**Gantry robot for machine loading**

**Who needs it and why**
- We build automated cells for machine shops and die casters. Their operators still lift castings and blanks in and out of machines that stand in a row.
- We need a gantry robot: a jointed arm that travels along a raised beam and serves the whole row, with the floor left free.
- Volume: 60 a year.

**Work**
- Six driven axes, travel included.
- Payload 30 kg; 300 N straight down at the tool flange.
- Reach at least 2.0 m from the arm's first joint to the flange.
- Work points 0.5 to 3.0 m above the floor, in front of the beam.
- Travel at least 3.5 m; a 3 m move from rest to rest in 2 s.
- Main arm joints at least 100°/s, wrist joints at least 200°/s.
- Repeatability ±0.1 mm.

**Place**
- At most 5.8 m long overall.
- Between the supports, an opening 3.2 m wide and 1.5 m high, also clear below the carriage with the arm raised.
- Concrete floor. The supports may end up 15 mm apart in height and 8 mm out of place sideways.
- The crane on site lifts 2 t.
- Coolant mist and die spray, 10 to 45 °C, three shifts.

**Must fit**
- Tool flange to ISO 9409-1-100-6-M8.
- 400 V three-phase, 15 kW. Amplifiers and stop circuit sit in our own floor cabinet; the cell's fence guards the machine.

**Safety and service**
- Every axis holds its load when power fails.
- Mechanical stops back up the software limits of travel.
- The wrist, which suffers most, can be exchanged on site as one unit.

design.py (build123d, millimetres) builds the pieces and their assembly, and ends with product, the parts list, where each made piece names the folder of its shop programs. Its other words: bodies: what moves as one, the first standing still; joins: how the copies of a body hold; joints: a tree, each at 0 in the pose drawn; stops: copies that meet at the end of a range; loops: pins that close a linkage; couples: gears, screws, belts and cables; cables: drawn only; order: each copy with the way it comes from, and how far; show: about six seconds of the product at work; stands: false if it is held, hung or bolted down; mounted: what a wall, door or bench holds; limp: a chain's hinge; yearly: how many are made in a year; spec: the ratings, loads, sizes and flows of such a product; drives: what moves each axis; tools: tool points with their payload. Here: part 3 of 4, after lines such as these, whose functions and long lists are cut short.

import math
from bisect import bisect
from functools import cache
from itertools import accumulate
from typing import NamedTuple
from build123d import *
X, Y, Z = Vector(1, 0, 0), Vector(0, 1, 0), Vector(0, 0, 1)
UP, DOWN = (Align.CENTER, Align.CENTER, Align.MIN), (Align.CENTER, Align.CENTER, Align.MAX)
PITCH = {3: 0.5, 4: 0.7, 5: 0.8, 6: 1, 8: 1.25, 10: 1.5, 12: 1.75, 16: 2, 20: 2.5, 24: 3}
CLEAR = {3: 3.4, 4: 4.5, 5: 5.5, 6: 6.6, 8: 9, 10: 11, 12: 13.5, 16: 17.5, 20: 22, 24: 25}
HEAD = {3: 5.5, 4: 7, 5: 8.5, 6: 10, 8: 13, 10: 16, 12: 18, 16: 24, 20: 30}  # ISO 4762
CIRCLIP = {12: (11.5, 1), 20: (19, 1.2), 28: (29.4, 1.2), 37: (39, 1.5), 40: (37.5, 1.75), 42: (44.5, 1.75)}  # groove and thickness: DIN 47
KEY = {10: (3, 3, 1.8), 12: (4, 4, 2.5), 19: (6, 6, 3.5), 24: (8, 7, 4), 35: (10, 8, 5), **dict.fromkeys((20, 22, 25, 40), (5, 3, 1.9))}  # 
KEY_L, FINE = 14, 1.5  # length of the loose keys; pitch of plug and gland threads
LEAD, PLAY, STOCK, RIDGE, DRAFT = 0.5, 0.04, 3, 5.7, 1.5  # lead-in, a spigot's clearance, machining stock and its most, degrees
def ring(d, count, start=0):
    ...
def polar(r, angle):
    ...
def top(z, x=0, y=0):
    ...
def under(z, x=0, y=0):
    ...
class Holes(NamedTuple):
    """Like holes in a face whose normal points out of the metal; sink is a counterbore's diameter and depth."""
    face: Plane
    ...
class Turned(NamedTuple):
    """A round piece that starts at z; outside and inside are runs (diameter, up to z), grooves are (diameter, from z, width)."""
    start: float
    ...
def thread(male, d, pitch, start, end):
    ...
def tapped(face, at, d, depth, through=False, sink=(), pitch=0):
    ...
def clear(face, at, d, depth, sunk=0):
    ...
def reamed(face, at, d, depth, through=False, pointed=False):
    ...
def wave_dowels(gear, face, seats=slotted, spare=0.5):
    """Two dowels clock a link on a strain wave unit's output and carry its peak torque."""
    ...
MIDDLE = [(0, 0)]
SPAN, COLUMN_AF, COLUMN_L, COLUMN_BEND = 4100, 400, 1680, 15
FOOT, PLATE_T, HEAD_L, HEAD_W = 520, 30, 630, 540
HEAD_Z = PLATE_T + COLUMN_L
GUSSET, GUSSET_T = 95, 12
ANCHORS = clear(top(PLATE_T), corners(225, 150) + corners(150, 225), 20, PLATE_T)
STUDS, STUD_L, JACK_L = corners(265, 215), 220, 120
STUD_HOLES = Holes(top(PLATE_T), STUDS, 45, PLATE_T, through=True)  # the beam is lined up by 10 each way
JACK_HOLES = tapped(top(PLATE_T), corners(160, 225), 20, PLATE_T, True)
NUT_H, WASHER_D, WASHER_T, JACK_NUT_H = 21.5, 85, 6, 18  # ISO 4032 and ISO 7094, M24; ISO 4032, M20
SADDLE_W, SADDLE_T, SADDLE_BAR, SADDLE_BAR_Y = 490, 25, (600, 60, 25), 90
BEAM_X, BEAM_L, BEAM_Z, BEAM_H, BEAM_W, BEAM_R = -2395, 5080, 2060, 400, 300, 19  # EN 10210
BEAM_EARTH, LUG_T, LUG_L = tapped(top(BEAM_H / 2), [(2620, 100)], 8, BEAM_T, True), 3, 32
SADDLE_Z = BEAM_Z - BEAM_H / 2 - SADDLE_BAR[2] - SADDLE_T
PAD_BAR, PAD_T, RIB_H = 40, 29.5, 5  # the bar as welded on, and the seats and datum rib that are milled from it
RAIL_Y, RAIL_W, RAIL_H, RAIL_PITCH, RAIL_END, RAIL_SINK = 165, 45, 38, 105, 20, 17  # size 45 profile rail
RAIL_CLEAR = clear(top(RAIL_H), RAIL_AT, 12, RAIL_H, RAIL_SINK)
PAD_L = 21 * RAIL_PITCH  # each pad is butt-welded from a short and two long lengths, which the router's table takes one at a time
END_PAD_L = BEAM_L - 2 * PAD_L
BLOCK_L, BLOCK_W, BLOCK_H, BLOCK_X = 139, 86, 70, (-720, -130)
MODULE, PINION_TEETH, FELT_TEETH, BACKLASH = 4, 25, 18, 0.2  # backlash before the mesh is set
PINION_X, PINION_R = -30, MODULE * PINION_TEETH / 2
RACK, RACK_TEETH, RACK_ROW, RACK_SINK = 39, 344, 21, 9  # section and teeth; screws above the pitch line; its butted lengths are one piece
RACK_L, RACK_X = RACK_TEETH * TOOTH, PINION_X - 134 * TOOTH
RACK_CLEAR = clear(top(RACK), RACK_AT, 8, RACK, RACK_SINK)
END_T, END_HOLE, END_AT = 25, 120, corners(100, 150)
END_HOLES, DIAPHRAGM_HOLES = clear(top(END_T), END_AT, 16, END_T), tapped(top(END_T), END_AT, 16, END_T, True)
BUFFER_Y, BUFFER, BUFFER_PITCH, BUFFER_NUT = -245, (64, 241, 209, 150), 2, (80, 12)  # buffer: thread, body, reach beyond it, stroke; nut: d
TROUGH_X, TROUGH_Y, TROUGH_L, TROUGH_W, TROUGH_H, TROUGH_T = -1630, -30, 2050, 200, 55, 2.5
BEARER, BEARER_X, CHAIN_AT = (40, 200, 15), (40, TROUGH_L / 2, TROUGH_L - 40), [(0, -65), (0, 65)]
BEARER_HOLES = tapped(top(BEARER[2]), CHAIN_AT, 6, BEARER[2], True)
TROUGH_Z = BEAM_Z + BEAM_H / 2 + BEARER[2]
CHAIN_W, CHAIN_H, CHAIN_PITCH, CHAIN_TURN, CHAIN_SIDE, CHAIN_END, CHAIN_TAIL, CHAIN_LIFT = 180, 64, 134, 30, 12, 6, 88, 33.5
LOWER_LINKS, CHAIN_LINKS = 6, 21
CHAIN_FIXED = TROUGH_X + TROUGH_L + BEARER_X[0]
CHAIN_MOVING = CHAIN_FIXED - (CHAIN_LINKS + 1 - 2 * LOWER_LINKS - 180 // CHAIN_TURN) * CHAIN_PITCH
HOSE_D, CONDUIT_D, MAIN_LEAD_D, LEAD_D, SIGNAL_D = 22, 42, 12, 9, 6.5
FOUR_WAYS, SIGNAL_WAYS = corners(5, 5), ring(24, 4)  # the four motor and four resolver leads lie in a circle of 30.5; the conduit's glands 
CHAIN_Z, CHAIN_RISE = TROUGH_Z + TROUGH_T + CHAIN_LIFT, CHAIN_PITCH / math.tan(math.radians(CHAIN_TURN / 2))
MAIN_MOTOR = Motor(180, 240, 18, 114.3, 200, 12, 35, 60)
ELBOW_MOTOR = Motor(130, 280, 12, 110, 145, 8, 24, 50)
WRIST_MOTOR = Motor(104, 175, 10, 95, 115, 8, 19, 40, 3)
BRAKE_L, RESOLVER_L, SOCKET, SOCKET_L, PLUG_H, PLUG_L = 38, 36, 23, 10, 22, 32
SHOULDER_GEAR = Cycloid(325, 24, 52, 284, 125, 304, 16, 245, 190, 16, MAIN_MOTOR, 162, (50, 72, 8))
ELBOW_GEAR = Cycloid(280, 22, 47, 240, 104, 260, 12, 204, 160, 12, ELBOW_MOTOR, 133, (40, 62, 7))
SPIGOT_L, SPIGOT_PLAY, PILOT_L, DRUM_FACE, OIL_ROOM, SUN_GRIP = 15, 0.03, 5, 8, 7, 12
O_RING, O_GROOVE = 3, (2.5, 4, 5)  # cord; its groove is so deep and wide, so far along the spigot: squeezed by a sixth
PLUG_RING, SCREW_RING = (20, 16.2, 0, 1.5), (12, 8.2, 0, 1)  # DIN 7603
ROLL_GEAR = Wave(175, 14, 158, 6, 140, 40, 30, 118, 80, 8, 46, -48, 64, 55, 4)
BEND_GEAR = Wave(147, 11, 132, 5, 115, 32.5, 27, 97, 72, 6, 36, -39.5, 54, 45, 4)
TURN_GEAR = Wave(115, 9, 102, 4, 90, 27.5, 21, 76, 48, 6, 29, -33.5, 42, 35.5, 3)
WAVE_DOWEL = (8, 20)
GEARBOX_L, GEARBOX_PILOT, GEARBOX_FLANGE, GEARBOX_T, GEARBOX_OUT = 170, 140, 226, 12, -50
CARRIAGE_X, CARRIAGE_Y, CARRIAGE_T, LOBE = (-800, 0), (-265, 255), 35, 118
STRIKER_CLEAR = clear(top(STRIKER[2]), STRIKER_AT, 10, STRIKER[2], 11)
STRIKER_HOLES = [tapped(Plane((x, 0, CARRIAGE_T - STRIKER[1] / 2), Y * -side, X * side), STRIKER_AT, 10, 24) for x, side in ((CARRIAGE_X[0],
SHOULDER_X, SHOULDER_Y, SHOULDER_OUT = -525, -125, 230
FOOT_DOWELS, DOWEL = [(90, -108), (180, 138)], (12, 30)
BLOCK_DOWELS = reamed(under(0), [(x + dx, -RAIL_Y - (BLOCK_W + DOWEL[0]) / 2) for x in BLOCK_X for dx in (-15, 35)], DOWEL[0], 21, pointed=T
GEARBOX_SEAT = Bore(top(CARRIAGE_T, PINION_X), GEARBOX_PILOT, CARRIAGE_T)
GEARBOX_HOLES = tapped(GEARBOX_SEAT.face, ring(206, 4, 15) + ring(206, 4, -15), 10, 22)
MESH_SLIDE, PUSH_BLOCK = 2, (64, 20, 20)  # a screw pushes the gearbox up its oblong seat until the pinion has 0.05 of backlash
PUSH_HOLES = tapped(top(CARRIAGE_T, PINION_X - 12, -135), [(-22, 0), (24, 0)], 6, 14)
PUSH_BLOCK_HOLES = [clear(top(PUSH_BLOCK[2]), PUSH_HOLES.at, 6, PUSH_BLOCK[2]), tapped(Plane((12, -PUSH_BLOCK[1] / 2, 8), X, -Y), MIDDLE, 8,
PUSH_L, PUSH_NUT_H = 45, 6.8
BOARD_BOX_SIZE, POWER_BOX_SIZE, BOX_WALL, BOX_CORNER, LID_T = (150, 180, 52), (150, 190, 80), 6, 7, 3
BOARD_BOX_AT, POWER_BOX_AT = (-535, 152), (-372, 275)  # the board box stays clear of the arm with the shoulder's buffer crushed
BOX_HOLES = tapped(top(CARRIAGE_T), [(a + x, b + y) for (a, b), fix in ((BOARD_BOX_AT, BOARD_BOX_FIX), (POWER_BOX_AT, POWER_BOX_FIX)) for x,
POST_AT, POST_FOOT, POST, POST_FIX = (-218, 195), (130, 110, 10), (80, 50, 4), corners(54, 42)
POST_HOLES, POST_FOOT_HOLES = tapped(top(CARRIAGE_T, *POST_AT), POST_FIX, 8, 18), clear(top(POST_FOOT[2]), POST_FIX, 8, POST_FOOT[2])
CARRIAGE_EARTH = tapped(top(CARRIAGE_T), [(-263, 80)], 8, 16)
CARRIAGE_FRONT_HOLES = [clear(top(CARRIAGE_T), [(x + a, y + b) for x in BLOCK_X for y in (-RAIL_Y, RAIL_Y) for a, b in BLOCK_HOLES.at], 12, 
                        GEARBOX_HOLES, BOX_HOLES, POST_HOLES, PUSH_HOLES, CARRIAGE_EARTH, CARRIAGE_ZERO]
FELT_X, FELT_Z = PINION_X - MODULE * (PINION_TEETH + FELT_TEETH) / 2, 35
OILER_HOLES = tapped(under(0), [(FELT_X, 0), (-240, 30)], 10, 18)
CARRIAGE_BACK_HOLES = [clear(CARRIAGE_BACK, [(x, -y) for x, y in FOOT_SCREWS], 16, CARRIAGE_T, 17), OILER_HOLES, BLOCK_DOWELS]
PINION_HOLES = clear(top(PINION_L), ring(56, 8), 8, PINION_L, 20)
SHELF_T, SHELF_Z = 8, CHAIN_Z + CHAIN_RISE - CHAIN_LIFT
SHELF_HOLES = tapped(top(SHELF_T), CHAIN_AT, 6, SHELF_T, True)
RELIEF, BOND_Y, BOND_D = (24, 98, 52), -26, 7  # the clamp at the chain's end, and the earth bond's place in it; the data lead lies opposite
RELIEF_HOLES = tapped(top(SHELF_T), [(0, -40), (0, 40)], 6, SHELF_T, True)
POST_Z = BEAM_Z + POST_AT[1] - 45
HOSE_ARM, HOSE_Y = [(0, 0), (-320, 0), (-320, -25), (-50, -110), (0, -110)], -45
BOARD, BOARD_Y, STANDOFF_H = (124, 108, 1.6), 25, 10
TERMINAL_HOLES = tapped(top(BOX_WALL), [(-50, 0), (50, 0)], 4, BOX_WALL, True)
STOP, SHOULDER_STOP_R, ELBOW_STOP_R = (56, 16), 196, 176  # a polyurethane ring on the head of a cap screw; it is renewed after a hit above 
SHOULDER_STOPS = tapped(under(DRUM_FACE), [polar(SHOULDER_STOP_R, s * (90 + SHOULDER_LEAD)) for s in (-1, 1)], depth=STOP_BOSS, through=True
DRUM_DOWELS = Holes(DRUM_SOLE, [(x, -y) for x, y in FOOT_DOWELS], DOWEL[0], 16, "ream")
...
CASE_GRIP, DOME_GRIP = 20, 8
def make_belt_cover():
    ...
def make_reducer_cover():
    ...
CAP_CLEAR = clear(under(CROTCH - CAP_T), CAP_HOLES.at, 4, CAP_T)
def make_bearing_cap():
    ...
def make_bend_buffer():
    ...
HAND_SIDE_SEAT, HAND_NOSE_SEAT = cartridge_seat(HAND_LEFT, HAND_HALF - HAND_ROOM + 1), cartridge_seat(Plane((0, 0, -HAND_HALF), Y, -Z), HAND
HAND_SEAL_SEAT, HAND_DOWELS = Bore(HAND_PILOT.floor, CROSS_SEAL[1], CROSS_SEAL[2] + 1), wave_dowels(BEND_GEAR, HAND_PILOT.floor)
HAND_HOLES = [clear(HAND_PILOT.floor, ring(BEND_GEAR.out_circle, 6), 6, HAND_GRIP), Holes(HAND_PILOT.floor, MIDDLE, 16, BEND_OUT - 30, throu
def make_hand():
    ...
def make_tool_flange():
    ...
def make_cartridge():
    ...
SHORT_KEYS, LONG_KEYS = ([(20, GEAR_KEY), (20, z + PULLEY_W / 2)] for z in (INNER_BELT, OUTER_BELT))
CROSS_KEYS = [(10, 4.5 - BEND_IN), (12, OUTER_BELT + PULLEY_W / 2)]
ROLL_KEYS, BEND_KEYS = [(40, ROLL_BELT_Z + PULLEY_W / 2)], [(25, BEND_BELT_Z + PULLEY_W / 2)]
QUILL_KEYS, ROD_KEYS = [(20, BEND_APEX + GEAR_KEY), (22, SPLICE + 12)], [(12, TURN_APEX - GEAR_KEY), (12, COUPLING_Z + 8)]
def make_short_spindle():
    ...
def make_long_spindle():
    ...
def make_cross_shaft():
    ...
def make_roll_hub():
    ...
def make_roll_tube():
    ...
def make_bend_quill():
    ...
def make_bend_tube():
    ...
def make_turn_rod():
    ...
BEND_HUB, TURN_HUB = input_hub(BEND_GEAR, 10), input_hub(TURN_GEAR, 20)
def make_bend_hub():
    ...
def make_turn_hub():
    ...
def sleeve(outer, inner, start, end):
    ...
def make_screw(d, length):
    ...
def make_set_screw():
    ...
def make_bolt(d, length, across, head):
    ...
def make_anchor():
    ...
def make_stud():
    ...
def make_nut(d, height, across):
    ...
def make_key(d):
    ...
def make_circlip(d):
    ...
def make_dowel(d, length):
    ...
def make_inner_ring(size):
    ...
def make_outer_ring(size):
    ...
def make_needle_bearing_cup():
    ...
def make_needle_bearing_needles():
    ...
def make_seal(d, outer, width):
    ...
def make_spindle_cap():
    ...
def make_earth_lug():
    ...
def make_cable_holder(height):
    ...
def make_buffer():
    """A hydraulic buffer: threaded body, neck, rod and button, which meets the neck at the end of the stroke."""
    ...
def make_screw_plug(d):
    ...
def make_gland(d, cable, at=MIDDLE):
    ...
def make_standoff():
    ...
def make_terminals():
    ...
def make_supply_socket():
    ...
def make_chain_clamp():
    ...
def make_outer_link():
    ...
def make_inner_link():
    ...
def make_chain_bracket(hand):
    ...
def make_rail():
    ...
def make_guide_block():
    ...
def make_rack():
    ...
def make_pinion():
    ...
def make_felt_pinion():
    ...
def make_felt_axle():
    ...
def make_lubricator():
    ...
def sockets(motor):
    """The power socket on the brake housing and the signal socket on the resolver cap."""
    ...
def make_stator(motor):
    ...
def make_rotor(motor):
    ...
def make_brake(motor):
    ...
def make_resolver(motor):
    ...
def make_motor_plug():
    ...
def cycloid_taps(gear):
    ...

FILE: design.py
def make_cycloid_case(gear):
    runs = [(gear.spigot - 6, gear.face), (gear.flange, gear.seat), (gear.spigot - SPIGOT_PLAY, gear.seat + SPIGOT_L), (gear.spigot - 14, gear.length - 4)]
    rooms = [(gear.output + 22, 20), (gear.output, gear.face + 16), (gear.output + 14, gear.length - 40), (gear.output, gear.length - 4)]  # seal, bearing, pins, bearing
    deep, wide, along = O_GROOVE
    return turned(Turned(10, runs, rooms, [(gear.spigot - 2 * deep, gear.seat + along, wide)]), clear(under(gear.face), ring(gear.circle, gear.count), 12, gear.seat - gear.face))


def make_o_ring(gear):
    with BuildPart() as seal:
        Torus((gear.spigot + O_RING) / 2 - O_GROOVE[0], O_RING / 2)
    return seal.part


def make_cycloid_output(gear):
    runs = [(gear.output - SPIGOT_PLAY, gear.face + 16.1), (gear.output + 12, gear.length - 40.1), (gear.output - SPIGOT_PLAY, gear.length)]
    socket = gear.motor_z - gear.motor.reach - 8
    return turned(Turned(0, runs, [(0, 14), (27, socket), (gear.seal[0] + 2, gear.length)]), cycloid_taps(gear), reamed(under(0), HUB_DOWELS, DOWEL[0], DOWEL[1] / 2))


def sun_gear(motor, motor_z, start, runs, hub):
    """A reducer's input gear, keyed on the motor's shaft and drawn against its end by one screw."""
    socket, end = motor_z - motor.reach, motor_z - 4
    with BuildPart() as gear:
        add(turned(Turned(start, [*runs, (hub, end)]), clear(under(start), MIDDLE, 8, socket - start, socket - start - SUN_GRIP)))
        keyed_bore(motor.shaft, socket, end)
    return gear.part


def make_input_gear(gear):
    return sun_gear(gear.motor, gear.motor_z, 16, [(26, 36), (22, gear.motor_z - gear.motor.reach - 7)], gear.seal[0])


GEARBOX_TAPS = tapped(top(GEARBOX_L), MAIN_MOTOR.holes, MAIN_MOTOR.screw, 22)
GEARBOX_OUT_TAPS = tapped(under(GEARBOX_OUT), PINION_HOLES.at, 8, 18)


def make_gearbox():
    runs = [(GEARBOX_PILOT - PLAY, 0), (GEARBOX_FLANGE, GEARBOX_T), (160, GEARBOX_L - 30)]
    with BuildPart() as case:
        add(turned(Turned(-CARRIAGE_T, runs), Holes(top(GEARBOX_T), GEARBOX_HOLES.at, GEARBOX_HOLES.d + MESH_SLIDE, GEARBOX_T)))
        extrude(top(GEARBOX_L) * panel(MAIN_MOTOR.frame, MAIN_MOTOR.frame, 20), -45)
        add(turned(Turned(GEARBOX_OUT, [(90.1, 10), (130, 80), (61, GEARBOX_L - PILOT_L), (MAIN_MOTOR.pilot, GEARBOX_L + 1)])), mode=Mode.SUBTRACT)
        drill(GEARBOX_TAPS)
    return case.part


def make_gearbox_output():
    return turned(Turned(GEARBOX_OUT - 6, [(30 - PLAY, GEARBOX_OUT), (90, 10.1), (128, 79.9)], [(0, 38), (33, 79.9)]), GEARBOX_OUT_TAPS)


def make_gearbox_input():
    return sun_gear(MAIN_MOTOR, GEARBOX_L, 40, [(32, 82)], 60)


def wave_taps(gear):
    return tapped(top(gear.out_z), ring(gear.out_circle, 6), gear.out_screw, 13), tapped(under(gear.in_z), ring(gear.in_circle, 6), gear.in_screw, -gear.depth - gear.in_z - 0.4)


def make_wave_housing(gear):
    end = gear.out_z - 4
    runs = [(gear.body - PLAY, 0), (gear.flange, gear.thick), (gear.body - PLAY, end)]
    return turned(Turned(-gear.depth, runs, [(gear.bore + 6.1, 2), (gear.output + 0.1, end)]), clear(top(gear.thick), ring(gear.circle, 12), gear.screw, gear.thick))


def make_wave_output(gear):
    return turned(Turned(2.1, [(gear.output - PLAY, gear.out_z)], [(gear.bore + 6.1, gear.out_z)]), wave_taps(gear)[0], wave_dowels(gear, top(gear.out_z), reamed, 0))


def make_wave_input(gear):
    return turned(Turned(gear.in_z, [(gear.input, -gear.depth - 0.4), (gear.bore + 6, gear.out_z - 1)], [(gear.bore, gear.out_z - 1)]), wave_taps(gear)[1])


def make_mitre_gear(shaft):
    """The spur form of the back cone, drawn toward the apex at the origin."""
    radius, slant = MITRE_MODULE * MITRE_TEETH / 2, math.sqrt(2)
    side, small = flank(MITRE_MODULE, MITRE_TEETH * slant, BACKLASH / 2), 1 - MITRE_FACE / (radius * slant)
    back = lambda r: (r / slant, 2 * radius - r / slant)
    root, tip = back(side[0][0] - 0.2), back(side[-1][0] + 0.5)
    with BuildPart() as gear:
        for z in (MITRE_FRONT - 4, MITRE_BACK + 1):
            with BuildSketch(top(z)):
                add(toothed([(z * back(r)[0] / back(r)[1], angle * slant) for r, angle in side], MITRE_TEETH))
        loft(ruled=True)
        add(spun([(0, MITRE_FRONT), (2 * radius * small - MITRE_FRONT, MITRE_FRONT), (tip[0] * small, tip[1] * small), tip, (root[0] - 2, root[1] + 2), (17, root[1] + 2), (17, MITRE_BACK), (0, MITRE_BACK)]), mode=Mode.INTERSECT)
        keyed_bore(shaft, MITRE_FRONT, MITRE_BACK)
    return gear.part


def pitch_radius(teeth):
    return teeth * BELT_PITCH / (2 * math.pi)


def set_screw_hole(z):
    return tapped(Plane((0, 18, z), X, Y), MIDDLE, 5, 18.6 - WRIST_MOTOR.shaft / 2)


def make_pulley(teeth, shaft, rim_z, hub=None, set_screw=False, grip=0):
    """A pulley with one rim, at rim_z; its hub is (diameter, from, to)."""
    radius = pitch_radius(teeth) - CORD
    with BuildPart() as pulley:
        with BuildSketch():
            Circle(radius)
            with PolarLocations(radius - 0.55, teeth):
                Circle(1.62, mode=Mode.SUBTRACT)
        extrude(amount=PULLEY_W)
        add(sleeve(2 * radius + 5, 0, rim_z, rim_z + PULLEY_RIM - 0.2))
        if hub:
            add(sleeve(hub[0], 0, *hub[1:]))
        keyed_bore(shaft, -3 * PULLEY_W, 4 * PULLEY_W, grip)
        if set_screw:
            drill(set_screw_hole(hub[2] - 5))
    return pulley.part


def belt_path(first, second, centres, idler=None):
    """The cords from behind the first pulley, anticlockwise: for each wheel its centre, radius (negative on the belt's back), heading in, wrap and the run that follows."""
    wheels = [(Vector(0, 0), pitch_radius(first)), (Vector(centres, 0), pitch_radius(second))]
    if idler:
        wheels.insert(1 if idler[1] < 0 else 2, (Vector(idler), -IDLER_D / 2 - BELT_BACK))
    legs, heading = [], -90
    for (centre, r), (other, s) in zip(wheels, wheels[1:] + wheels[:1]):
        way = other - centre
        out = math.degrees(math.atan2(way.Y, way.X) + math.asin((r - s) / way.length))
        legs.append((centre, r, heading, (out - heading) % math.copysign(360, r), math.sqrt(way.length ** 2 - (r - s) ** 2)))
        heading = out
    return [*legs, (*wheels[0], heading, (-90 - heading) % 360, 0)]


def make_belt(*wheels):
    legs = belt_path(*wheels)
    starts = [0, *accumulate(r * math.radians(wrap) + run for _, r, _, wrap, run in legs)]

    def point(s, depth):
        """On the loop, s along it and depth inside the cords."""
        k = bisect(starts, s % starts[-1]) - 1
        (centre, r, heading, wrap, _), along = legs[k], s % starts[-1] - starts[k]
        wound = min(along, r * math.radians(wrap))
        heading += math.degrees(wound / r)
        return centre + Vector(polar(r - depth, heading - 90)) + Vector(polar(along - wound, heading))

    count = round(starts[-1] / BELT_PITCH)
    pitch = starts[-1] / count
    tooth = [(0.7, CORD + 1.9), (1.5, CORD - 0.03), (pitch - 1.5, CORD - 0.03), (pitch - 0.7, CORD + 1.9)]
    with BuildPart() as belt:
        with BuildSketch(top(PULLEY_RIM)):
            with BuildLine():
                for start, end, (*_, run) in zip(starts, starts[1:], legs):
                    ThreePointArc(*(point(s, -BELT_BACK) for s in (start, (start + end - run) / 2, end - run)))
                    if run:
                        Line(point(end - run, -BELT_BACK), point(end, -BELT_BACK))
            make_face()
            Polygon(*[point(k * pitch + s, depth) for k in range(count) for s, depth in tooth], align=None, mode=Mode.SUBTRACT)
        extrude(amount=BELT_W)
    return belt.part


def make_idler_eccentric():
    with BuildPart() as axle:
        Cylinder(IDLER_FOOT / 2, 1, align=UP)
        add(spun([(0, 0.4), (IDLER_AXLE / 2 + 2.5, 0.4), (IDLER_AXLE / 2 + 2.5, 1.2), (IDLER_AXLE / 2, 1.2), (IDLER_AXLE / 2, IDLER_H), (0, IDLER_H)], top(0, IDLER_THROW)))
        with BuildSketch(top(PULLEY_W + 0.4, IDLER_THROW)):
            RegularPolygon(11, 6, major_radius=False)
        extrude(amount=IDLER_H - PULLEY_W - 0.4)
        drill(clear(top(IDLER_H), MIDDLE, 6, IDLER_H, IDLER_H - IDLER_GRIP))
    return axle.part


def make_idler_roller():
    return turned(Turned(1.3, [(IDLER_D, PULLEY_W + 0.3)], [(IDLER_AXLE + 0.1, PULLEY_W + 0.3)]))


def make_coupling():
    with BuildPart() as coupling:
        add(turned(Turned(0, [(36, COUPLING_L)])))
        step = TURN_ROD[1] + 0.5 - COUPLING_Z
        keyed_bore(12, 0, step)
        keyed_bore(WRIST_MOTOR.shaft, step, COUPLING_L)
        drill(set_screw_hole(COUPLING_L - 5))
    return coupling.part


# Places

def frame(origin, x, z):
    return Plane(origin, x, z).location


def on_beam(x, height, out=0):
    return frame((x, -BEAM_W / 2 - out, BEAM_Z + height), X, -Y)


def raised(places, *heights):
    return [at * Pos(0, 0, z) for at in places for z in heights]


def link_heading(k, rolled=0):
    """Degrees by which link k points up from the trough, once the chain has rolled on by so many links."""
    return min(max((k - LOWER_LINKS - rolled) * CHAIN_TURN, 0), 180)


def link_bend(k, rolled=0):
    return link_heading(k, rolled) - link_heading(k - 1, rolled)


def keys_at(place, keys):
    return [place * key_floor(*key).location for key in keys]


COLUMNS = [Pos(side * SPAN / 2, 0, 0) for side in (-1, 1)]
STUD_AXES = [at for column in COLUMNS for at in STUD_HOLES.seats(column, -PLATE_T)]
RAILS = [on_beam(BEAM_X, side * RAIL_Y, PAD_T) for side in (1, -1)]
RACK_SEAT = on_beam(RACK_X, PINION_R + RACK_ROW, PAD_T)
PAD_X = [BEAM_X + END_PAD_L + k * PAD_L for k in range(2)]
BEAM_ENDS = [frame((x, 0, BEAM_Z), Y, X) for x in (BEAM_X, BEAM_X + BEAM_L)]
BUFFERS = [frame((x, BUFFER_Y, BEAM_Z), Y, way) for x, way in ((BEAM_X, X), (BEAM_X + BEAM_L, -X))]
TROUGHS = [Pos(TROUGH_X + k * TROUGH_L, TROUGH_Y, TROUGH_Z) for k in range(2)]
BEARERS = [at * Pos(x, 0, -BEARER[2]) for at in TROUGHS for x in BEARER_X]
SUPPLY = BEARERS[2] * Pos(0, 0, BEARER[2] + TROUGH_T)
LINK_NUMBERS = range(1, CHAIN_LINKS + 1)
CHAIN_PINS = list(accumulate((X.rotate(Axis.Y, -link_heading(k)) * CHAIN_PITCH for k in LINK_NUMBERS), initial=Vector(CHAIN_FIXED + CHAIN_TAIL, TROUGH_Y, CHAIN_Z)))
CHAIN_ENDS = [Pos(CHAIN_PINS[0]), Pos(CHAIN_PINS[-1])]
LINKS = [Pos((CHAIN_PINS[k - 1] + CHAIN_PINS[k]) / 2) * Rot(0, -link_heading(k), 0) for k in LINK_NUMBERS]
CARRIAGE = on_beam(0, 0, PAD_T + BLOCK_H)
GEARBOX = CARRIAGE * GEARBOX_SEAT.face.location
FELT_AXLE, LUBRICATOR = OILER_HOLES.seats(CARRIAGE)
STRIKERS, PUSHER = [CARRIAGE * holes.face.location for holes in STRIKER_HOLES], CARRIAGE * PUSH_HOLES.face.location
PUSH_SCREW = GEARBOX * frame((0, -GEARBOX_FLANGE / 2 - PUSH_L, PUSH_BLOCK_HOLES[1].face.origin.Z), X, -Y)
CHAIN_SHELF = Pos(CHAIN_MOVING, TROUGH_Y, SHELF_Z - SHELF_T)
SHOULDER = (CARRIAGE * Pos(SHOULDER_X, SHOULDER_Y, CARRIAGE_T + SHOULDER_OUT)).position
ARM_WAY = (-Y).rotate(Axis.X, -LIFT)
DRUM, ARM = frame(SHOULDER, Y, X), frame(SHOULDER, ARM_WAY, -X)
ELBOW = Pos(SHOULDER + ARM_WAY * UPPER_ARM - X * (ELBOW_STEP + ELBOW_FACE))
ELBOW_DRUM, MOTOR_COVER, WRIST = ELBOW * ELBOW_AXIS.location, ELBOW * Pos(0, -OFFSET, 0), ELBOW * Pos(0, -OFFSET, -FOREARM)
BOARD_BOX, POWER_BOX, ARM_BOX_SEAT = CARRIAGE * Pos(*BOARD_BOX_AT, CARRIAGE_T), CARRIAGE * Pos(*POWER_BOX_AT, CARRIAGE_T), ELBOW * BOX_PAD.location
SHAFTS = WRIST * Rot(0, 0, 90)
SPINDLES = [*(WRIST * frame((0, 0, z), Z, -X) for z in (BEND_APEX, TURN_APEX, 0)), WRIST * frame((0, 0, 0), Y, -Z)]
CARTRIDGES = [WRIST * seat.face.offset(-HAND_HALF).location for seat, _ in (*NECK_SEATS, HAND_SIDE_SEAT, HAND_NOSE_SEAT)]
ROLL_UNIT, BEND_UNIT, TURN_UNIT = WRIST * under(ROLL_SEAT).location, WRIST * frame((BEND_SEAT + BEND_GEAR.thick, 0, 0), Y, -X), WRIST * under(TURN_SEAT).location
ROLL_INPUT, BEND_INPUT, TURN_INPUT = (unit * Rot(0, 0, -90) for unit in (ROLL_UNIT, BEND_UNIT, TURN_UNIT))
MAIN_MOTORS = [GEARBOX * Pos(0, 0, GEARBOX_L) * Rot(0, 0, 180), DRUM * Pos(0, 0, SHOULDER_GEAR.motor_z) * Rot(0, 0, 90)]
ELBOW_MOTORS = [ELBOW_DRUM * Pos(0, 0, ELBOW_GEAR.motor_z) * Rot(0, 0, 90)]
WRIST_MOTORS = [MOTOR_COVER * deck.location for deck in MOTOR_DECKS]
PLUGS = [at * socket.location * Rot(0, 0, turn) for places, motor, turns in ((MAIN_MOTORS, MAIN_MOTOR, (0, 0)), (ELBOW_MOTORS, ELBOW_MOTOR, (180,)), (WRIST_MOTORS, WRIST_MOTOR, (0, 180, 0)))
         for at, turn in zip(places, turns) for socket in sockets(motor)]
SUN_SEATS = [at for motor, places in ((MAIN_MOTOR, MAIN_MOTORS), (ELBOW_MOTOR, ELBOW_MOTORS)) for place in places for at in motor.centre.seats(place, SUN_GRIP)]
OIL_PORTS = SHOULDER_OIL.heads(DRUM) + ELBOW_OIL.heads(ELBOW) + [holes.heads(WRIST)[0] for holes in WRIST_OIL + HAND_OIL]  # a filler and a drain each; neck and hand run in fluid grease
EARTH_LUGS = [*BEAM_EARTH.seats(Pos(BEAM_X, 0, BEAM_Z)), CARRIAGE_EARTH.seats(CARRIAGE)[0] * Rot(0, 0, 90)]
HOLDERS = [at * Rot(0, 0, turn) for at, turn in zip([*(holes.seats(ARM)[0] for holes in HOLDER_HOLES), *LEAD_HOLDER_HOLE.seats(ELBOW)], (185, -55, -90))]
PULLEY_TOP = FOREARM + COVER_TOP - 4
MOTOR_PULLEYS = [WRIST * Pos(-MOTOR_X, 0, ROLL_BELT_Z), WRIST * Pos(MOTOR_X, 0, BEND_BELT_Z)]
NEEDLE_SEATS, IDLERS = raised([SHAFTS], SPLICE + SPLICE_L - NEEDLE_BEARING_L, STEADY + 1), [at * Pos(0, 0, z) for at, z in zip(IDLER_HOLES.seats(WRIST), (IDLER_SPACER, 0))]
ROLLERS = [at * Pos(IDLER_THROW, 0) for at in IDLERS]
ROD_GEAR = SHAFTS * under(TURN_APEX).location
SET_SCREWS = [*((WRIST * Pos(x, 0), set_screw_hole(PULLEY_TOP - 5)) for x in (-MOTOR_X, MOTOR_X)), (SHAFTS, set_screw_hole(COUPLING_Z + COUPLING_L - 5))]
BEARING_PLACES = {"6004": raised(SPINDLES, NOSE_END, CARTRIDGE_END - 12) + raised([SHAFTS], NECK_BEARING), "6001": raised([SHAFTS], TURN_BEARING), "6900": raised(SPINDLES[2:3], CROSS_BEARING),
                  "6805": raised([SHAFTS], BEND_BELT_Z + PULLEY_W + 1, ROLL_IN), "6808": raised([SHAFTS], ROLL_BELT_Z - 8), "6816": raised(SPINDLES[2:3], FORK)}
LOW_KEYS = [at for place, keys in (*zip(SPINDLES, (LONG_KEYS, *[SHORT_KEYS] * 3)), (SHAFTS, QUILL_KEYS + BEND_KEYS + ROLL_KEYS)) for at in keys_at(place, keys)]
HOSE_GLAND, LEAD_GLANDS = POWER_PORTS[0].seats(POWER_BOX)[0], POWER_PORTS[2].seats(POWER_BOX)
SIGNAL_GLANDS = BOARD_PORTS[2].seats(BOARD_BOX) + BOARD_PORTS[3].seats(BOARD_BOX)
CONDUIT_GLANDS, ARM_GLANDS = BOARD_PORTS[0].seats(BOARD_BOX) + ARM_PORTS[0].seats(ARM_BOX_SEAT), [at * Rot(0, 0, 90) for at in ARM_PORTS[1].seats(ARM_BOX_SEAT)]
FOUR_WAY_GLANDS = BOARD_PORTS[1].seats(BOARD_BOX) + POWER_PORTS[1].seats(POWER_BOX) + ARM_GLANDS[:1]

SCREWS = {  # thread, length, places; class 12.9, set with thread locker; covers, lids and the forearm's flanges go on with flange sealant
    "Rail screw": (12, 35, [at for rail in RAILS for at in RAIL_CLEAR.heads(rail)]),
    "Rack screw": (8, 45, RACK_CLEAR.heads(RACK_SEAT)),
    "End plate screw": (16, 50, END_HOLES.seats(BEAM_ENDS[0] * Rot(180, 0, 0)) + END_HOLES.seats(BEAM_ENDS[1])),
    "Trough screw": (6, 12, [at for k in (0, 1, 4, 5) for at in BEARER_HOLES.seats(BEARERS[k], TROUGH_T)]),
    "Chain screw": (6, 20, [at for k in (2, 3) for at in BEARER_HOLES.seats(BEARERS[k], TROUGH_T + CHAIN_END)]),
    "Shelf screw": (6, 16, SHELF_HOLES.seats(CHAIN_SHELF, CHAIN_END)),
    "Clamp screw": (6, 60, RELIEF_HOLES.seats(CHAIN_SHELF, RELIEF[2])),
    "Block screw": (12, 35, CARRIAGE_FRONT_HOLES[0].heads(CARRIAGE)),
    "Foot screw": (16, 45, CARRIAGE_BACK_HOLES[0].heads(CARRIAGE)),
    "Gearbox screw": (10, 30, GEARBOX_HOLES.seats(CARRIAGE, GEARBOX_T)),
    "Striker screw": (10, 30, [at for place in STRIKERS for at in STRIKER_CLEAR.heads(place)]),
    "Push block screw": (6, 30, PUSH_BLOCK_HOLES[0].heads(PUSHER)),
    "Pinion screw": (8, 50, PINION_HOLES.heads(GEARBOX * under(GEARBOX_OUT).location)),
    "Input gear screw": (8, 25, raised(SUN_SEATS, SCREW_RING[-1])),
    "Travel motor screw": (12, 35, GEARBOX_TAPS.seats(GEARBOX, MAIN_MOTOR.flange)),
    "Shoulder motor screw": (12, 35, SHOULDER_MOTOR_SEAT[-1].seats(DRUM, MAIN_MOTOR.flange)),
    "Shoulder case screw": (12, 50, SHOULDER_SEAT[-1].seats(DRUM, SHOULDER_GEAR.seat - SHOULDER_GEAR.face)),
    "Shoulder hub screw": (16, 55, raised(HUB_SEATS[0][-1].tails(ARM), HUB_WASHERS[0][-1])),
    "Elbow hub screw": (12, 55, raised(HUB_SEATS[1][-1].tails(ARM), HUB_WASHERS[1][-1])),
    "Stop screw": (20, 40, SHOULDER_STOPS.heads(DRUM) + ELBOW_STOP.heads(ELBOW)),
    "Earth screw": (8, 16, raised(EARTH_LUGS, LUG_T)),
    "Post screw": (8, 25, POST_HOLES.seats(CARRIAGE, POST_FOOT[2])),
    "Box screw": (6, 16, BOX_HOLES.seats(CARRIAGE, BOX_WALL)),
    "Terminal rail screw": (4, 8, TERMINAL_HOLES.seats(POWER_BOX, 1)),
    "Board screw": (3, 6, STANDOFF_HOLES.seats(BOARD_BOX, STANDOFF_H + BOARD[2])),
    "Lid screw": (4, 10, lid_holes(BOARD_BOX_SIZE).seats(BOARD_BOX, LID_T) + lid_holes(POWER_BOX_SIZE).seats(POWER_BOX, LID_T)),
    "Arm box screw": (6, 16, ARM_BOX_HOLES.seats(ELBOW, BOX_WALL)),
    "Arm lid screw": (4, 10, lid_holes(ARM_BOX).seats(ARM_BOX_SEAT, LID_T)),
    "Elbow case screw": (12, 45, ELBOW_SEAT[-1].seats(ELBOW, ELBOW_GEAR.seat - ELBOW_GEAR.face)),
    "Elbow motor screw": (8, 25, ELBOW_MOTOR_SEAT[-1].seats(ELBOW, ELBOW_MOTOR.flange)),
    "Wrist motor screw": (8, 20, [at for holes in MOTOR_HOLES[:3] for at in holes.seats(MOTOR_COVER, WRIST_MOTOR.flange)]),
    "Motor cover screw": (6, 25, MOTOR_HOLES[3].heads(MOTOR_COVER)),
    "Extension screw": (8, 35, EXTENSION_HOLES.seats(ELBOW, EXTENSION_FLANGE)),
    "Roll housing screw": (8, 35, ROLL_HOUSING_HOLES[1].heads(WRIST)),
    "Roll reducer screw": (6, 25, ROLL_HOLES.seats(WRIST, ROLL_GEAR.thick)),
    "Roll hub screw": (4, 12, wave_taps(ROLL_GEAR)[1].seats(ROLL_INPUT, ROLL_HUB_HOLES.depth)),
    "Roll flange screw": (8, 30, ROLL_FLANGE_HOLES[1].heads(WRIST)),
    "Neck screw": (6, 25, ROLL_FLANGE_HOLES[0].heads(WRIST)),
    "Cartridge screw": (4, 16, [at for place in CARTRIDGES for at in CARTRIDGE_HOLES.heads(place)]),
    "Keeper screw": (4, 10, KEEPER_HOLES.seats(WRIST, 1)),
    "Bend idler screw": (6, 50, raised(IDLERS[:1], IDLER_GRIP)),
    "Turn idler screw": (6, 25, raised(IDLERS[1:], IDLER_GRIP)),
    "Cap screw": (4, 12, CAP_CLEAR.heads(WRIST)),
    "Bend reducer screw": (5, 20, BEND_HOLES.seats(WRIST, BEND_GEAR.thick)),
    "Bend hub screw": (4, 10, BEND_HUB[1].heads(BEND_INPUT)),
    "Hand screw": (6, 20, HAND_HOLES[0].tails(WRIST)),
    "Belt cover screw": (5, 30, CASE_HOLES.seats(WRIST, CASE_GRIP)),
    "Reducer cover screw": (5, 16, DOME_HOLES.seats(WRIST, DOME_GRIP)),
    "Turn reducer screw": (4, 16, TURN_HOLES.seats(WRIST, TURN_GEAR.thick)),
    "Turn hub screw": (3, 10, TURN_HUB[1].heads(TURN_INPUT)),
    "Tool flange screw": (6, 25, TOOL_HOLES[2].heads(WRIST)),
}


def placed(piece, places):
    return [place * piece for place in places]

def screws(name):
    d, length, places = SCREWS[name]
    return placed(make_screw(d, length), places)


def rings(make, size):
    return placed(make(size), BEARING_PLACES[size])


if __name__ == "__main__":
    OUTER_RIM = PULLEY_W - PULLEY_RIM + 0.2
    assembly = Compound(children=[
        *placed(make_foot_plate(), COLUMNS),  # Foot plate
        *placed(make_anchor(), [at for column in COLUMNS for at in ANCHORS.seats(column)]),  # Floor anchor
        *placed(make_column_half(), [at * Rot(0, 0, turn) for at in raised(COLUMNS, PLATE_T) for turn in (0, 180)]),  # Column half
        *placed(make_head_plate(), raised(COLUMNS, HEAD_Z)),  # Head plate
        *placed(make_gusset(), [at * Rot(0, 0, 45 + 90 * k) * frame((COLUMN_AF / 2, GUSSET_T / 2, HEAD_Z), X, -Y) for at in COLUMNS for k in range(4)]),  # Gusset
        *placed(make_bolt(20, JACK_L, 30, 12.5), [at * under(SADDLE_Z - JACK_L, x, y).location for at in COLUMNS for x, y in JACK_HOLES.at]),  # Jack screw
        *placed(make_nut(20, JACK_NUT_H, 30), [at for head in raised(COLUMNS, HEAD_Z) for at in JACK_HOLES.seats(head)]),  # Jack nut
        *placed(make_stud(), raised(STUD_AXES, SADDLE_Z + SADDLE_T)),  # Stud
        *placed(make_nut(24, NUT_H, 36), [at for z in (SADDLE_Z - NUT_H, HEAD_Z + PLATE_T + WASHER_T, HEAD_Z - WASHER_T - NUT_H) for at in raised(STUD_AXES, z)]),  # Stud nut
        *placed(sleeve(WASHER_D, 26, 0, WASHER_T), raised(STUD_AXES, HEAD_Z + PLATE_T) + raised(STUD_AXES, HEAD_Z - WASHER_T)),  # Stud washer
        *placed(make_saddle_plate(), raised(COLUMNS, SADDLE_Z)),  # Saddle plate
        *placed(make_saddle_bar(), [at * Pos(0, side * SADDLE_BAR_Y, SADDLE_Z + SADDLE_T) for at in COLUMNS for side in (-1, 1)]),  # Saddle bar
        Pos(BEAM_X, 0, BEAM_Z) * make_beam(),  # Beam-1
        *placed(make_upper_pad(), [on_beam(x, RAIL_Y) for x in PAD_X]),  # Upper pad
        *placed(make_lower_pad(), [on_beam(x, -RAIL_Y) for x in PAD_X]),  # Lower pad
        on_beam(BEAM_X, RAIL_Y) * make_upper_end_pad(),  # Upper end pad-1
        on_beam(BEAM_X, -RAIL_Y) * make_lower_end_pad(),  # Lower end pad-1
        *placed(make_diaphragm(), [BEAM_ENDS[0], BEAM_ENDS[1] * Pos(0, 0, -END_T)]),  # Diaphragm
        *placed(make_end_plate(), [BEAM_ENDS[0] * Pos(0, 0, -END_T), BEAM_ENDS[1]]),  # End plate
        *placed(sleeve(BUFFER_NUT[0], BUFFER[0], 0, BUFFER_NUT[1]), raised(BUFFERS, 0, -END_T - BUFFER_NUT[1])),  # Buffer nut
        *placed(make_buffer(), raised(BUFFERS, BUFFER_NUT[1])),  # Travel buffer
        *placed(make_rail(), RAILS),  # Rail
        RACK_SEAT * make_rack(),  # Rack-1
        *placed(make_trough_bearer(), BEARERS),  # Trough bearer
        *placed(make_trough(), TROUGHS),  # Trough
        SUPPLY * make_supply_socket(),  # Supply socket-1
        *placed(make_chain_bracket(1), CHAIN_ENDS),  # Left chain bracket
        *placed(make_chain_bracket(-1), CHAIN_ENDS),  # Right chain bracket
        *placed(make_inner_link(), LINKS[::2]),  # Inner chain link
        *placed(make_outer_link(), LINKS[1::2]),  # Outer chain link
        *placed(make_guide_block(), [on_beam(x, side * RAIL_Y, PAD_T) for side in (1, -1) for x in BLOCK_X]),  # Guide block
        CARRIAGE * make_carriage_plate(),  # Carriage plate-1
        *placed(make_striker(), STRIKERS),  # Striker
        PUSHER * make_push_block(),  # Push block-1
        PUSH_SCREW * make_bolt(8, PUSH_L, 13, 5.3),  # Push screw-1
        *placed(make_nut(8, PUSH_NUT_H, 13), PUSH_BLOCK_HOLES[1].seats(PUSHER)),  # Push nut
        GEARBOX * make_gearbox(),  # Travel gearbox-1
        GEARBOX * make_gearbox_output(),  # Travel gearbox output-1
        GEARBOX * Rot(0, 0, 180) * make_gearbox_input(),  # Travel gearbox input-1
        GEARBOX * frame((0, 0, GEARBOX_OUT), Y, -Z) * make_pinion(),  # Pinion-1
        FELT_AXLE * make_felt_axle(),  # Felt pinion axle-1
        FELT_AXLE * Pos(0, 0, FELT_Z) * Rot(0, 0, 90 / FELT_TEETH) * make_felt_pinion(),  # Felt pinion-1
        LUBRICATOR * make_lubricator(),  # Lubricator-1
        CARRIAGE * POST_HOLES.face.location * make_post_foot(),  # Post foot-1
        Pos(POST_AT[0], CARRIAGE.position.Y - CARRIAGE_T - POST_FOOT[2] - POST[1] / 2, POST_Z) * make_post(),  # Post-1
        CHAIN_SHELF * make_chain_shelf(),  # Chain shelf-1
        CHAIN_SHELF * Pos(0, 0, SHELF_T) * make_chain_clamp(),  # Chain cable clamp-1
        CHAIN_SHELF * frame((0, HOSE_Y, 0), X, -Y) * make_hose_arm(),  # Hose arm-1
        BOARD_BOX * make_board_box(),  # Board box-1
        BOARD_BOX * Pos(0, 0, BOARD_BOX_SIZE[2]) * make_board_box_lid(),  # Board box lid-1
        *placed(make_standoff(), STANDOFF_HOLES.seats(BOARD_BOX)),  # Standoff
        BOARD_BOX * Pos(0, BOARD_Y, BOX_WALL + STANDOFF_H) * make_resolver_board(),  # Resolver board-1
        POWER_BOX * make_power_box(),  # Power box-1
        POWER_BOX * Pos(0, 0, POWER_BOX_SIZE[2]) * make_power_box_lid(),  # Power box lid-1
        POWER_BOX * Pos(0, 0, BOX_WALL) * make_terminals(),  # Power terminals-1
        HOSE_GLAND * make_gland(32, HOSE_D),  # Hose gland-1
        *placed(make_gland(20, MAIN_LEAD_D), LEAD_GLANDS),  # Lead gland
        *placed(make_gland(16, SIGNAL_D), SIGNAL_GLANDS),  # Signal gland
        *placed(make_gland(36, CONDUIT_D), CONDUIT_GLANDS),  # Conduit gland
        *placed(make_gland(32, LEAD_D, FOUR_WAYS), FOUR_WAY_GLANDS),  # Four way gland
        DRUM * make_shoulder_housing(),  # Shoulder housing-1
        DRUM * make_cycloid_case(SHOULDER_GEAR),  # Shoulder reducer case-1
        DRUM * Rot(0, 0, -LIFT) * make_cycloid_output(SHOULDER_GEAR),  # Shoulder reducer output-1
        DRUM * Rot(0, 0, 90) * make_input_gear(SHOULDER_GEAR),  # Shoulder input gear-1
        DRUM * Pos(0, 0, 10) * make_seal(SHOULDER_GEAR.output, SHOULDER_GEAR.output + 22, 10),  # Shoulder output seal-1
        DRUM * under(SHOULDER_GEAR.motor_z - PILOT_L - 1).location * make_seal(*SHOULDER_GEAR.seal),  # Shoulder input seal-1
        DRUM * Pos(0, 0, SHOULDER_GEAR.seat + O_GROOVE[2] + O_GROOVE[1] / 2) * make_o_ring(SHOULDER_GEAR),  # Shoulder O-ring-1
        *placed(make_stator(MAIN_MOTOR), MAIN_MOTORS),  # Main motor stator
        *placed(make_rotor(MAIN_MOTOR), MAIN_MOTORS),  # Main motor rotor
        *placed(make_brake(MAIN_MOTOR), MAIN_MOTORS),  # Main motor brake
        *placed(make_resolver(MAIN_MOTOR), MAIN_MOTORS),  # Main motor resolver
        *placed(make_motor_plug(), PLUGS),  # Motor plug
        *placed(sleeve(STOP[0], HEAD[20] + 0.1, 0, STOP[1]), SHOULDER_STOPS.seats(DRUM) + ELBOW_STOP.seats(ELBOW)),  # Stop buffer
        *placed(make_screw_plug(16), raised(OIL_PORTS, PLUG_RING[-1])),  # Oil plug
        *placed(sleeve(*PLUG_RING), OIL_PORTS),  # Plug sealing ring
        *placed(sleeve(*SCREW_RING), SUN_SEATS),  # Screw sealing ring
        ARM * make_upper_arm(),  # Upper arm-1
        HOLDERS[0] * make_cable_holder(HOLDER_H[0]),  # Long cable holder-1
        *placed(make_cable_holder(HOLDER_H[1]), HOLDERS[1:]),  # Short cable holder
        *placed(make_earth_lug(), EARTH_LUGS),  # Earth lug
        ELBOW * make_forearm_housing(),  # Forearm housing-1
        *placed(make_screw_plug(24), SIGHT_HOLE.heads(ELBOW)),  # Inspection plug
        ELBOW_DRUM * make_cycloid_case(ELBOW_GEAR),  # Elbow reducer case-1
        ELBOW_DRUM * Rot(0, 0, -LIFT) * make_cycloid_output(ELBOW_GEAR),  # Elbow reducer output-1
        ELBOW_DRUM * Rot(0, 0, 90) * make_input_gear(ELBOW_GEAR),  # Elbow input gear-1
        ELBOW_DRUM * Pos(0, 0, 10) * make_seal(ELBOW_GEAR.output, ELBOW_GEAR.output + 22, 10),  # Elbow output seal-1
        ELBOW_DRUM * under(ELBOW_GEAR.motor_z - PILOT_L - 1).location * make_seal(*ELBOW_GEAR.seal),  # Elbow input seal-1
        ELBOW_DRUM * Pos(0, 0, ELBOW_GEAR.seat + O_GROOVE[2] + O_GROOVE[1] / 2) * make_o_ring(ELBOW_GEAR),  # Elbow O-ring-1
        *placed(make_stator(ELBOW_MOTOR), ELBOW_MOTORS),  # Elbow motor stator
        *placed(make_rotor(ELBOW_MOTOR), ELBOW_MOTORS),  # Elbow motor rotor
        *placed(make_brake(ELBOW_MOTOR), ELBOW_MOTORS),  # Elbow motor brake
        *placed(make_resolver(ELBOW_MOTOR), ELBOW_MOTORS),  # Elbow motor resolver
        ARM_BOX_SEAT * make_arm_box(),  # Arm box-1
        ARM_BOX_SEAT * Pos(0, 0, ARM_BOX[2]) * make_arm_box_lid(),  # Arm box lid-1
        ARM_GLANDS[1] * make_gland(32, SIGNAL_D, FOUR_WAYS),  # Four way signal gland-1
        MOTOR_COVER * make_motor_cover(),  # Motor cover-1
        *placed(make_stator(WRIST_MOTOR), WRIST_MOTORS),  # Wrist motor stator
        *placed(make_rotor(WRIST_MOTOR), [*WRIST_MOTORS[:2], WRIST_MOTORS[2] * Rot(0, 0, 90)]),  # Wrist motor rotor
        *placed(make_brake(WRIST_MOTOR), WRIST_MOTORS),  # Wrist motor brake
        *placed(make_resolver(WRIST_MOTOR), WRIST_MOTORS),  # Wrist motor resolver
        MOTOR_PULLEYS[0] * make_pulley(REAR_TEETH, WRIST_MOTOR.shaft, OUTER_RIM, (36, 0, PULLEY_TOP - ROLL_BELT_Z), True),  # Roll motor pulley-1
        MOTOR_PULLEYS[1] * make_pulley(REAR_TEETH, WRIST_MOTOR.shaft, OUTER_RIM, (36, 0, PULLEY_TOP - BEND_BELT_Z), True),  # Bend motor pulley-1
        SHAFTS * Pos(0, 0, ROLL_BELT_Z) * make_pulley(REAR_TEETH, 40, 0, (43.5, -1, 1)),  # Roll tube pulley-1
        SHAFTS * Pos(0, 0, BEND_BELT_Z) * make_pulley(REAR_TEETH, 25, 0, (28.5, 0, PULLEY_W + 1)),  # Bend tube pulley-1
        *placed(make_belt(REAR_TEETH, REAR_TEETH, MOTOR_X), [MOTOR_PULLEYS[0], WRIST * Pos(0, 0, BEND_BELT_Z)]),  # Motor belt
        SHAFTS * Pos(0, 0, COUPLING_Z) * make_coupling(),  # Coupling-1
        *placed(make_set_screw(), [at for place, hole in SET_SCREWS for at in hole.seats(place, 8.6 - hole.depth)]),  # Set screw
        WRIST * make_extension(),  # Extension-1
        WRIST * make_roll_housing(),  # Roll housing-1
        WRIST * Pos(0, 0, ROLL_SEAM) * make_seal(*ROLL_SEAL),  # Roll seal-1
        ROLL_UNIT * make_wave_housing(ROLL_GEAR),  # Roll reducer housing-1
        ROLL_UNIT * make_wave_output(ROLL_GEAR),  # Roll reducer output-1
        ROLL_INPUT * make_wave_input(ROLL_GEAR),  # Roll reducer input-1
        SHAFTS * make_roll_hub(),  # Roll hub-1
        SHAFTS * make_roll_tube(),  # Roll tube-1
        SHAFTS * make_bend_tube(),  # Bend tube-1
        SHAFTS * make_bend_quill(),  # Bend quill-1
        SHAFTS * make_turn_rod(),  # Turn rod-1
        *placed(make_needle_bearing_cup(), NEEDLE_SEATS),  # Needle bearing cup
        *placed(make_needle_bearing_needles(), NEEDLE_SEATS),  # Needle bearing needles
        *placed(make_seal(*BORE_SEAL), [at * under(shaft.inside[0][1]).location for at, shaft in ((SHAFTS, BEND_QUILL), (SPINDLES[2], SHORT_SPINDLE))]),  # Bore seal
        WRIST * HAND_SEAL_SEAT.floor.location * under(CROSS_SEAL[2]).location * make_seal(*CROSS_SEAL),  # Cross seal-1
        WRIST * make_roll_flange(),  # Roll flange-1
        WRIST * make_wrist_housing(),  # Wrist housing-1
        WRIST * make_bearing_cap(),  # Bearing cap-1
        WRIST * make_bend_buffer(),  # Bend buffer-1
        IDLERS[0] * sleeve(IDLER_FOOT, CLEAR[6], -IDLER_SPACER, 0),  # Idler spacer-1
        *placed(make_idler_eccentric(), IDLERS),  # Idler eccentric
        *placed(make_idler_roller(), ROLLERS),  # Idler roller
        WRIST * LEFT_RIM.location * make_belt_cover(),  # Belt cover-1
        WRIST * RIGHT_RIM.location * make_reducer_cover(),  # Reducer cover-1
        *placed(make_cartridge(), CARTRIDGES),  # Cartridge
        SPINDLES[0] * make_long_spindle(),  # Long spindle-1
        *placed(make_short_spindle(), SPINDLES[1:]),  # Short spindle
        *placed(make_spindle_cap(), raised([SPINDLES[k - 1] for k in CAPPED], MITRE_FRONT + 2)),  # Spindle cap
        *placed(make_mitre_gear(20), SPINDLES + raised([SHAFTS], BEND_APEX)),  # Mitre gear
        ROD_GEAR * make_mitre_gear(12),  # Rod mitre gear-1
        *placed(sleeve(27, 20, 0, 1), raised(SPINDLES, MITRE_BACK) + raised([SHAFTS], BEND_APEX + MITRE_BACK)),  # Gear shim
        SHAFTS * Pos(0, 0, CAP_CLIP) * sleeve(17, 12, 0, ROD_SHIM),  # Rod shim-1
        SPINDLES[0] * Pos(0, 0, OUTER_BELT) * make_pulley(BEND_TEETH[0], 20, 0, (30, INNER_BELT - OUTER_BELT, 1)),  # Bend drive pulley-1
        SPINDLES[2] * Pos(0, 0, OUTER_BELT) * make_pulley(BEND_TEETH[1], 12, OUTER_RIM, grip=HUB_GRIP),  # Bend driven pulley-1
        SPINDLES[2] * Pos(0, 0, OUTER_BELT) * make_belt(*BEND_TEETH[::-1], BEND_APEX, IDLER_AT[0]),  # Bend belt-1
        SPINDLES[1] * Pos(0, 0, INNER_BELT) * make_pulley(TURN_TEETH[0], 20, 0),  # Turn drive pulley-1
        SPINDLES[2] * Pos(0, 0, INNER_BELT) * make_pulley(TURN_TEETH[1], 20, OUTER_RIM),  # Turn driven pulley-1
        SPINDLES[2] * Pos(0, 0, INNER_BELT) * make_belt(*TURN_TEETH[::-1], TURN_APEX, IDLER_AT[1]),  # Turn belt-1
        SPINDLES[2] * make_cross_shaft(),  # Cross shaft-1
        BEND_INPUT * make_bend_hub(),  # Bend hub-1
        BEND_UNIT * make_wave_housing(BEND_GEAR),  # Bend reducer housing-1
        BEND_UNIT * make_wave_output(BEND_GEAR),  # Bend reducer output-1
        BEND_INPUT * make_wave_input(BEND_GEAR),  # Bend reducer input-1
        WRIST * make_hand(),  # Hand-1
        TURN_INPUT * make_turn_hub(),  # Turn hub-1
        TURN_UNIT * make_wave_housing(TURN_GEAR),  # Turn reducer housing-1
        TURN_UNIT * make_wave_output(TURN_GEAR),  # Turn reducer output-1
        TURN_INPUT * make_wave_input(TURN_GEAR),  # Turn reducer input-1
        WRIST * make_tool_flange(),  # Tool flange-1
        *rings(make_outer_ring, "6004"),  # Bearing 6004 outer
        *rings(make_inner_ring, "6004"),  # Bearing 6004 inner
        *rings(make_outer_ring, "6001"),  # Bearing 6001 outer
        *rings(make_inner_ring, "6001"),  # Bearing 6001 inner
        *rings(make_outer_ring, "6900"),  # Bearing 6900 outer
        *rings(make_inner_ring, "6900"),  # Bearing 6900 inner
        *rings(make_outer_ring, "6805"),  # Bearing 6805 outer
        *rings(make_inner_ring, "6805"),  # Bearing 6805 inner
        *rings(make_outer_ring, "6808"),  # Bearing 6808 outer
        *rings(make_inner_ring, "6808"),  # Bearing 6808 inner
        *rings(make_outer_ring, "6816"),  # Bearing 6816 outer
        *rings(make_inner_ring, "6816"),  # Bearing 6816 inner
        *placed(make_key(20), LOW_KEYS),  # Low key
        *placed(make_key(12), keys_at(SHAFTS, ROD_KEYS) + keys_at(SPINDLES[2], CROSS_KEYS[1:])),  # Rod key
        *placed(make_key(10), keys_at(SPINDLES[2], CROSS_KEYS[:1])),  # Cross key
        *placed(make_circlip(20), [at * Rot(0, 0, 180) for at in raised(SPINDLES, CARTRIDGE_END) + raised(SPINDLES[:1], OUTER_BELT + PULLEY_W) + raised(SPINDLES[1:3], INNER_BELT + PULLEY_W) + raised([SHAFTS], BEND_APEX + MITRE_FRONT - CIRCLIP[20][1])]),  # Circlip
        SHAFTS * Pos(0, 0, ROLL_BELT_Z + PULLEY_W) * make_circlip(40),  # Roll circlip-1
        WRIST * Pos(0, 0, NECK_BEARING + 12) * make_circlip(42),  # Bore circlip-1
        SHAFTS * Pos(0, 0, ROLL_HUB.recesses[0][1]) * make_circlip(37),  # Hub circlip-1
        WRIST * Pos(0, 0, CAP_CLIP) * make_circlip(28),  # Cap circlip-1
        *placed(make_circlip(12), raised([SHAFTS * Rot(0, 0, 180)], *ROD_CLIPS)),  # Rod circlip
        *placed(make_dowel(*DOWEL), DRUM_DOWELS.seats(DRUM, -DOWEL[1] / 2)),  # Foot dowel
        *placed(make_dowel(*DOWEL), BLOCK_DOWELS.seats(CARRIAGE, 1 - BLOCK_DOWELS.depth)),  # Block dowel
        *placed(make_dowel(*DOWEL), [at for holes in HUB_DOWEL_SLOTS for at in holes.seats(ARM, -DOWEL[1] / 2)]),  # Hub dowel
        *placed(make_dowel(*WAVE_DOWEL), [at for holes in (ROLL_DOWELS, HAND_DOWELS, TOOL_DOWELS) for at in holes.seats(WRIST, -WAVE_DOWEL[1] / 2)]),  # Wrist dowel
        *placed(sleeve(*HUB_WASHERS[0]), HUB_SEATS[0][-1].tails(ARM)),  # Shoulder hub washer
        *placed(sleeve(*HUB_WASHERS[1]), HUB_SEATS[1][-1].tails(ARM)),  # Elbow hub washer
        *placed(make_dowel(CASE_DOWELS.d, 16), CASE_DOWELS.seats(WRIST, -8)),  # Cover dowel
        *screws("Rail screw"),  # Rail screw
        *screws("Rack screw"),  # Rack screw
        *screws("End plate screw"),  # End plate screw
        *screws("Trough screw"),  # Trough screw
        *screws("Chain screw"),  # Chain screw
        *screws("Shelf screw"),  # Shelf screw
        *screws("Clamp screw"),  # Clamp screw
        *screws("Block screw"),  # Block screw
        *screws("Foot screw"),  # Foot screw
        *screws("Gearbox screw"),  # Gearbox screw
        *screws("Striker screw"),  # Striker screw
        *screws("Push block screw"),  # Push block screw
        *screws("Terminal rail screw"),  # Terminal rail screw
        *screws("Pinion screw"),  # Pinion screw
        *screws("Input gear screw"),  # Input gear screw
        *screws("Travel motor screw"),  # Travel motor screw
        *screws("Shoulder motor screw"),  # Shoulder motor screw
        *screws("Shoulder case screw"),  # Shoulder case screw
        *screws("Shoulder hub screw"),  # Shoulder hub screw
        *screws("Elbow hub screw"),  # Elbow hub screw
        *screws("Stop screw"),  # Stop screw
        *screws("Earth screw"),  # Earth screw
        *screws("Post screw"),  # Post screw
        *screws("Box screw"),  # Box screw
        *screws("Board screw"),  # Board screw
        *screws("Lid screw"),  # Lid screw
        *screws("Arm box screw"),  # Arm box screw
        *screws("Arm lid screw"),  # Arm lid screw
        *screws("Elbow case screw"),  # Elbow case screw
        *screws("Elbow motor screw"),  # Elbow motor screw
        *screws("Wrist motor screw"),  # Wrist motor screw
        *screws("Motor cover screw"),  # Motor cover screw
        *screws("Extension screw"),  # Extension screw
        *screws("Roll housing screw"),  # Roll housing screw
        *screws("Roll reducer screw"),  # Roll reducer screw
        *screws("Roll hub screw"),  # Roll hub screw
        *screws("Roll flange screw"),  # Roll flange screw
        *screws("Neck screw"),  # Neck screw
        *screws("Cartridge screw"),  # Cartridge screw
        *placed(sleeve(12, 4.3, 0, 1), KEEPER_HOLES.seats(WRIST)),  # Keeper washer
        *screws("Keeper screw"),  # Keeper screw
        *screws("Bend idler screw"),  # Bend idler screw
        *screws("Turn idler screw"),  # Turn idler screw
        *screws("Cap screw"),  # Cap screw
        *screws("Bend reducer screw"),  # Bend reducer screw
        *screws("Bend hub screw"),  # Bend hub screw
        *screws("Hand screw"),  # Hand screw
        *screws("Belt cover screw"),  # Belt cover screw
        *screws("Reducer cover screw"),  # Reducer cover screw
        *screws("Turn reducer screw"),  # Turn reducer screw
        *screws("Turn hub screw"),  # Turn hub screw
        *screws("Tool flange screw"),  # Tool flange screw
    ])


# The product

def some(name, *numbers):
    return [f"{name}-{k}" for k in numbers]


def span(name, first, last):
    return some(name, *range(first, last + 1))


def one(*names):
    return [f"{name}-1" for name in names]


def all_screws(*names):
    return [copy for name in names for copy in span(name, 1, len(SCREWS[name][2]))]


def made(material, finish, *names):
    return {name: {"folder": name.lower().replace(" ", "_"), "material": material, "finish": finish} for name in names}


def bought(name, grams, material="alloy steel", finish="bright steel", threads=(), **more):
    return {"bought": name, "grams": grams, "material": material, "finish": finish, "threads": list(threads), **more}


def stud(d, length, pitch=0):
    return [thread(True, d, pitch or PITCH[d], (0, 0, 0), (0, 0, -length))]


def motor_pieces(name, motor, rating, grams, finish):
    unit = f"AC servo motor 400 V {rating}, {motor.frame} frame, with 24 V holding brake, resolver and thermistor"
    power, signal = ([thread(True, SOCKET, 1, face.origin, face.offset(SOCKET_L).origin)] for face in sockets(motor))
    return {f"{name} stator": bought(unit, grams[0], "steel", finish), f"{name} rotor": bought(unit, grams[1], threads=motor.centre.threads()),
            f"{name} brake": bought(unit, grams[2], "steel", finish, power), f"{name} resolver": bought(unit, grams[3], "aluminium", finish, signal)}


def seal_piece(sizes, grams):
    return bought("rotary shaft seal {} x {} x {}, type A, FKM".format(*sizes), grams, "rubber FKM", "black rubber")

def cycloid_pieces(name, gear, rating, grams):
    unit = f"two-stage cycloidal reducer with main bearings, {rating}"
    return {f"{name} reducer case": bought(unit, grams[0], finish="blackened steel"), f"{name} reducer output": bought(unit, grams[1], threads=cycloid_taps(gear).threads()),
            f"{name} input gear": bought(unit, grams[2]), f"{name} output seal": seal_piece((gear.output, gear.output + 22, 10), 110), f"{name} input seal": seal_piece(gear.seal, 30),
            f"{name} O-ring": {"bought": f"ORING {gear.spigot - 2 * O_GROOVE[0]:g}x{O_RING}"}}


def wave_pieces(name, gear, rating, grams):
    unit, (output, drive) = f"strain wave reducer, sealed hollow unit with crossed roller output, {rating}", wave_taps(gear)
    return {f"{name} reducer housing": bought(unit, grams[0], finish="grey steel"), f"{name} reducer output": bought(unit, grams[1], "bearing steel", threads=output.threads()),
            f"{name} reducer input": bought(unit, grams[2], threads=drive.threads())}


def pulley_piece(teeth, shaft, grams, hub="", threads=(), material="aluminium"):
    return bought(f"timing pulley HTD 5M, {teeth} teeth, 15 mm belt, one flange, bore {shaft}, keyway {KEY[shaft][0]} wide cut to order{hub}", grams, material, material, threads)


def belt_piece(length):
    return bought(f"timing belt round-tooth 5 mm, 15 wide, endless, {length} long", round(length / 20), "rubber", "black rubber", flexible=True)


def gland_piece(name, d, grams):
    return bought(name, grams, "PA6", "black plastic", stud(d, BOX_WALL, FINE))


def motor_case(name, *numbers):
    return [f"{name} {part}-{k}" for k in numbers for part in ("stator", "brake", "resolver")]


def whole_motor(name, k):
    return motor_case(name, k) + some(f"{name} rotor", k)


def whole_wave(name):
    return one(*(f"{name} reducer {part}" for part in ("housing", "output", "input")))


def bearing(size, k=1):
    return [f"Bearing {size} outer-{k}", f"Bearing {size} inner-{k}"]


def needle_bearing(k):
    return [f"Needle bearing cup-{k}", f"Needle bearing needles-{k}"]


SPINDLE_NAMES = one("Long spindle") + span("Short spindle", 1, 3)
PAD_NAMES = [one(f"{row} end pad") + some(f"{row} pad", 1, 2) for row in ("Upper", "Lower")]
BEARING_SEATS = {  # housing and shaft of each bearing
    6004: [*((f"Cartridge-{k // 2 + 1}", SPINDLE_NAMES[k // 2]) for k in range(8)), one("Roll flange", "Bend quill")],
    6001: [one("Bearing cap", "Turn rod")], 6900: [one("Belt cover", "Cross shaft")], 6805: [one("Motor cover", "Bend tube"), one("Roll hub", "Bend quill")],
    6808: [one("Forearm housing", "Roll tube")], 6816: [("Wrist housing-1", "Cartridge-3")],
}
LINK_NAMES = [f"{'Inner' if k % 2 else 'Outer'} chain link-{(k + 1) // 2}" for k in LINK_NUMBERS]
SETTLING_LINKS = (2, 17)  # these take up the rise and fall of the rolling chain


def cartridge_case(k):
    return some("Cartridge", k) + some("Bearing 6004 outer", 2 * k - 1, 2 * k) + span("Cartridge screw", 6 * k - 5, 6 * k)


def spindle_cap(k):
    return some("Spindle cap", CAPPED.index(k) + 1) if k in CAPPED else []
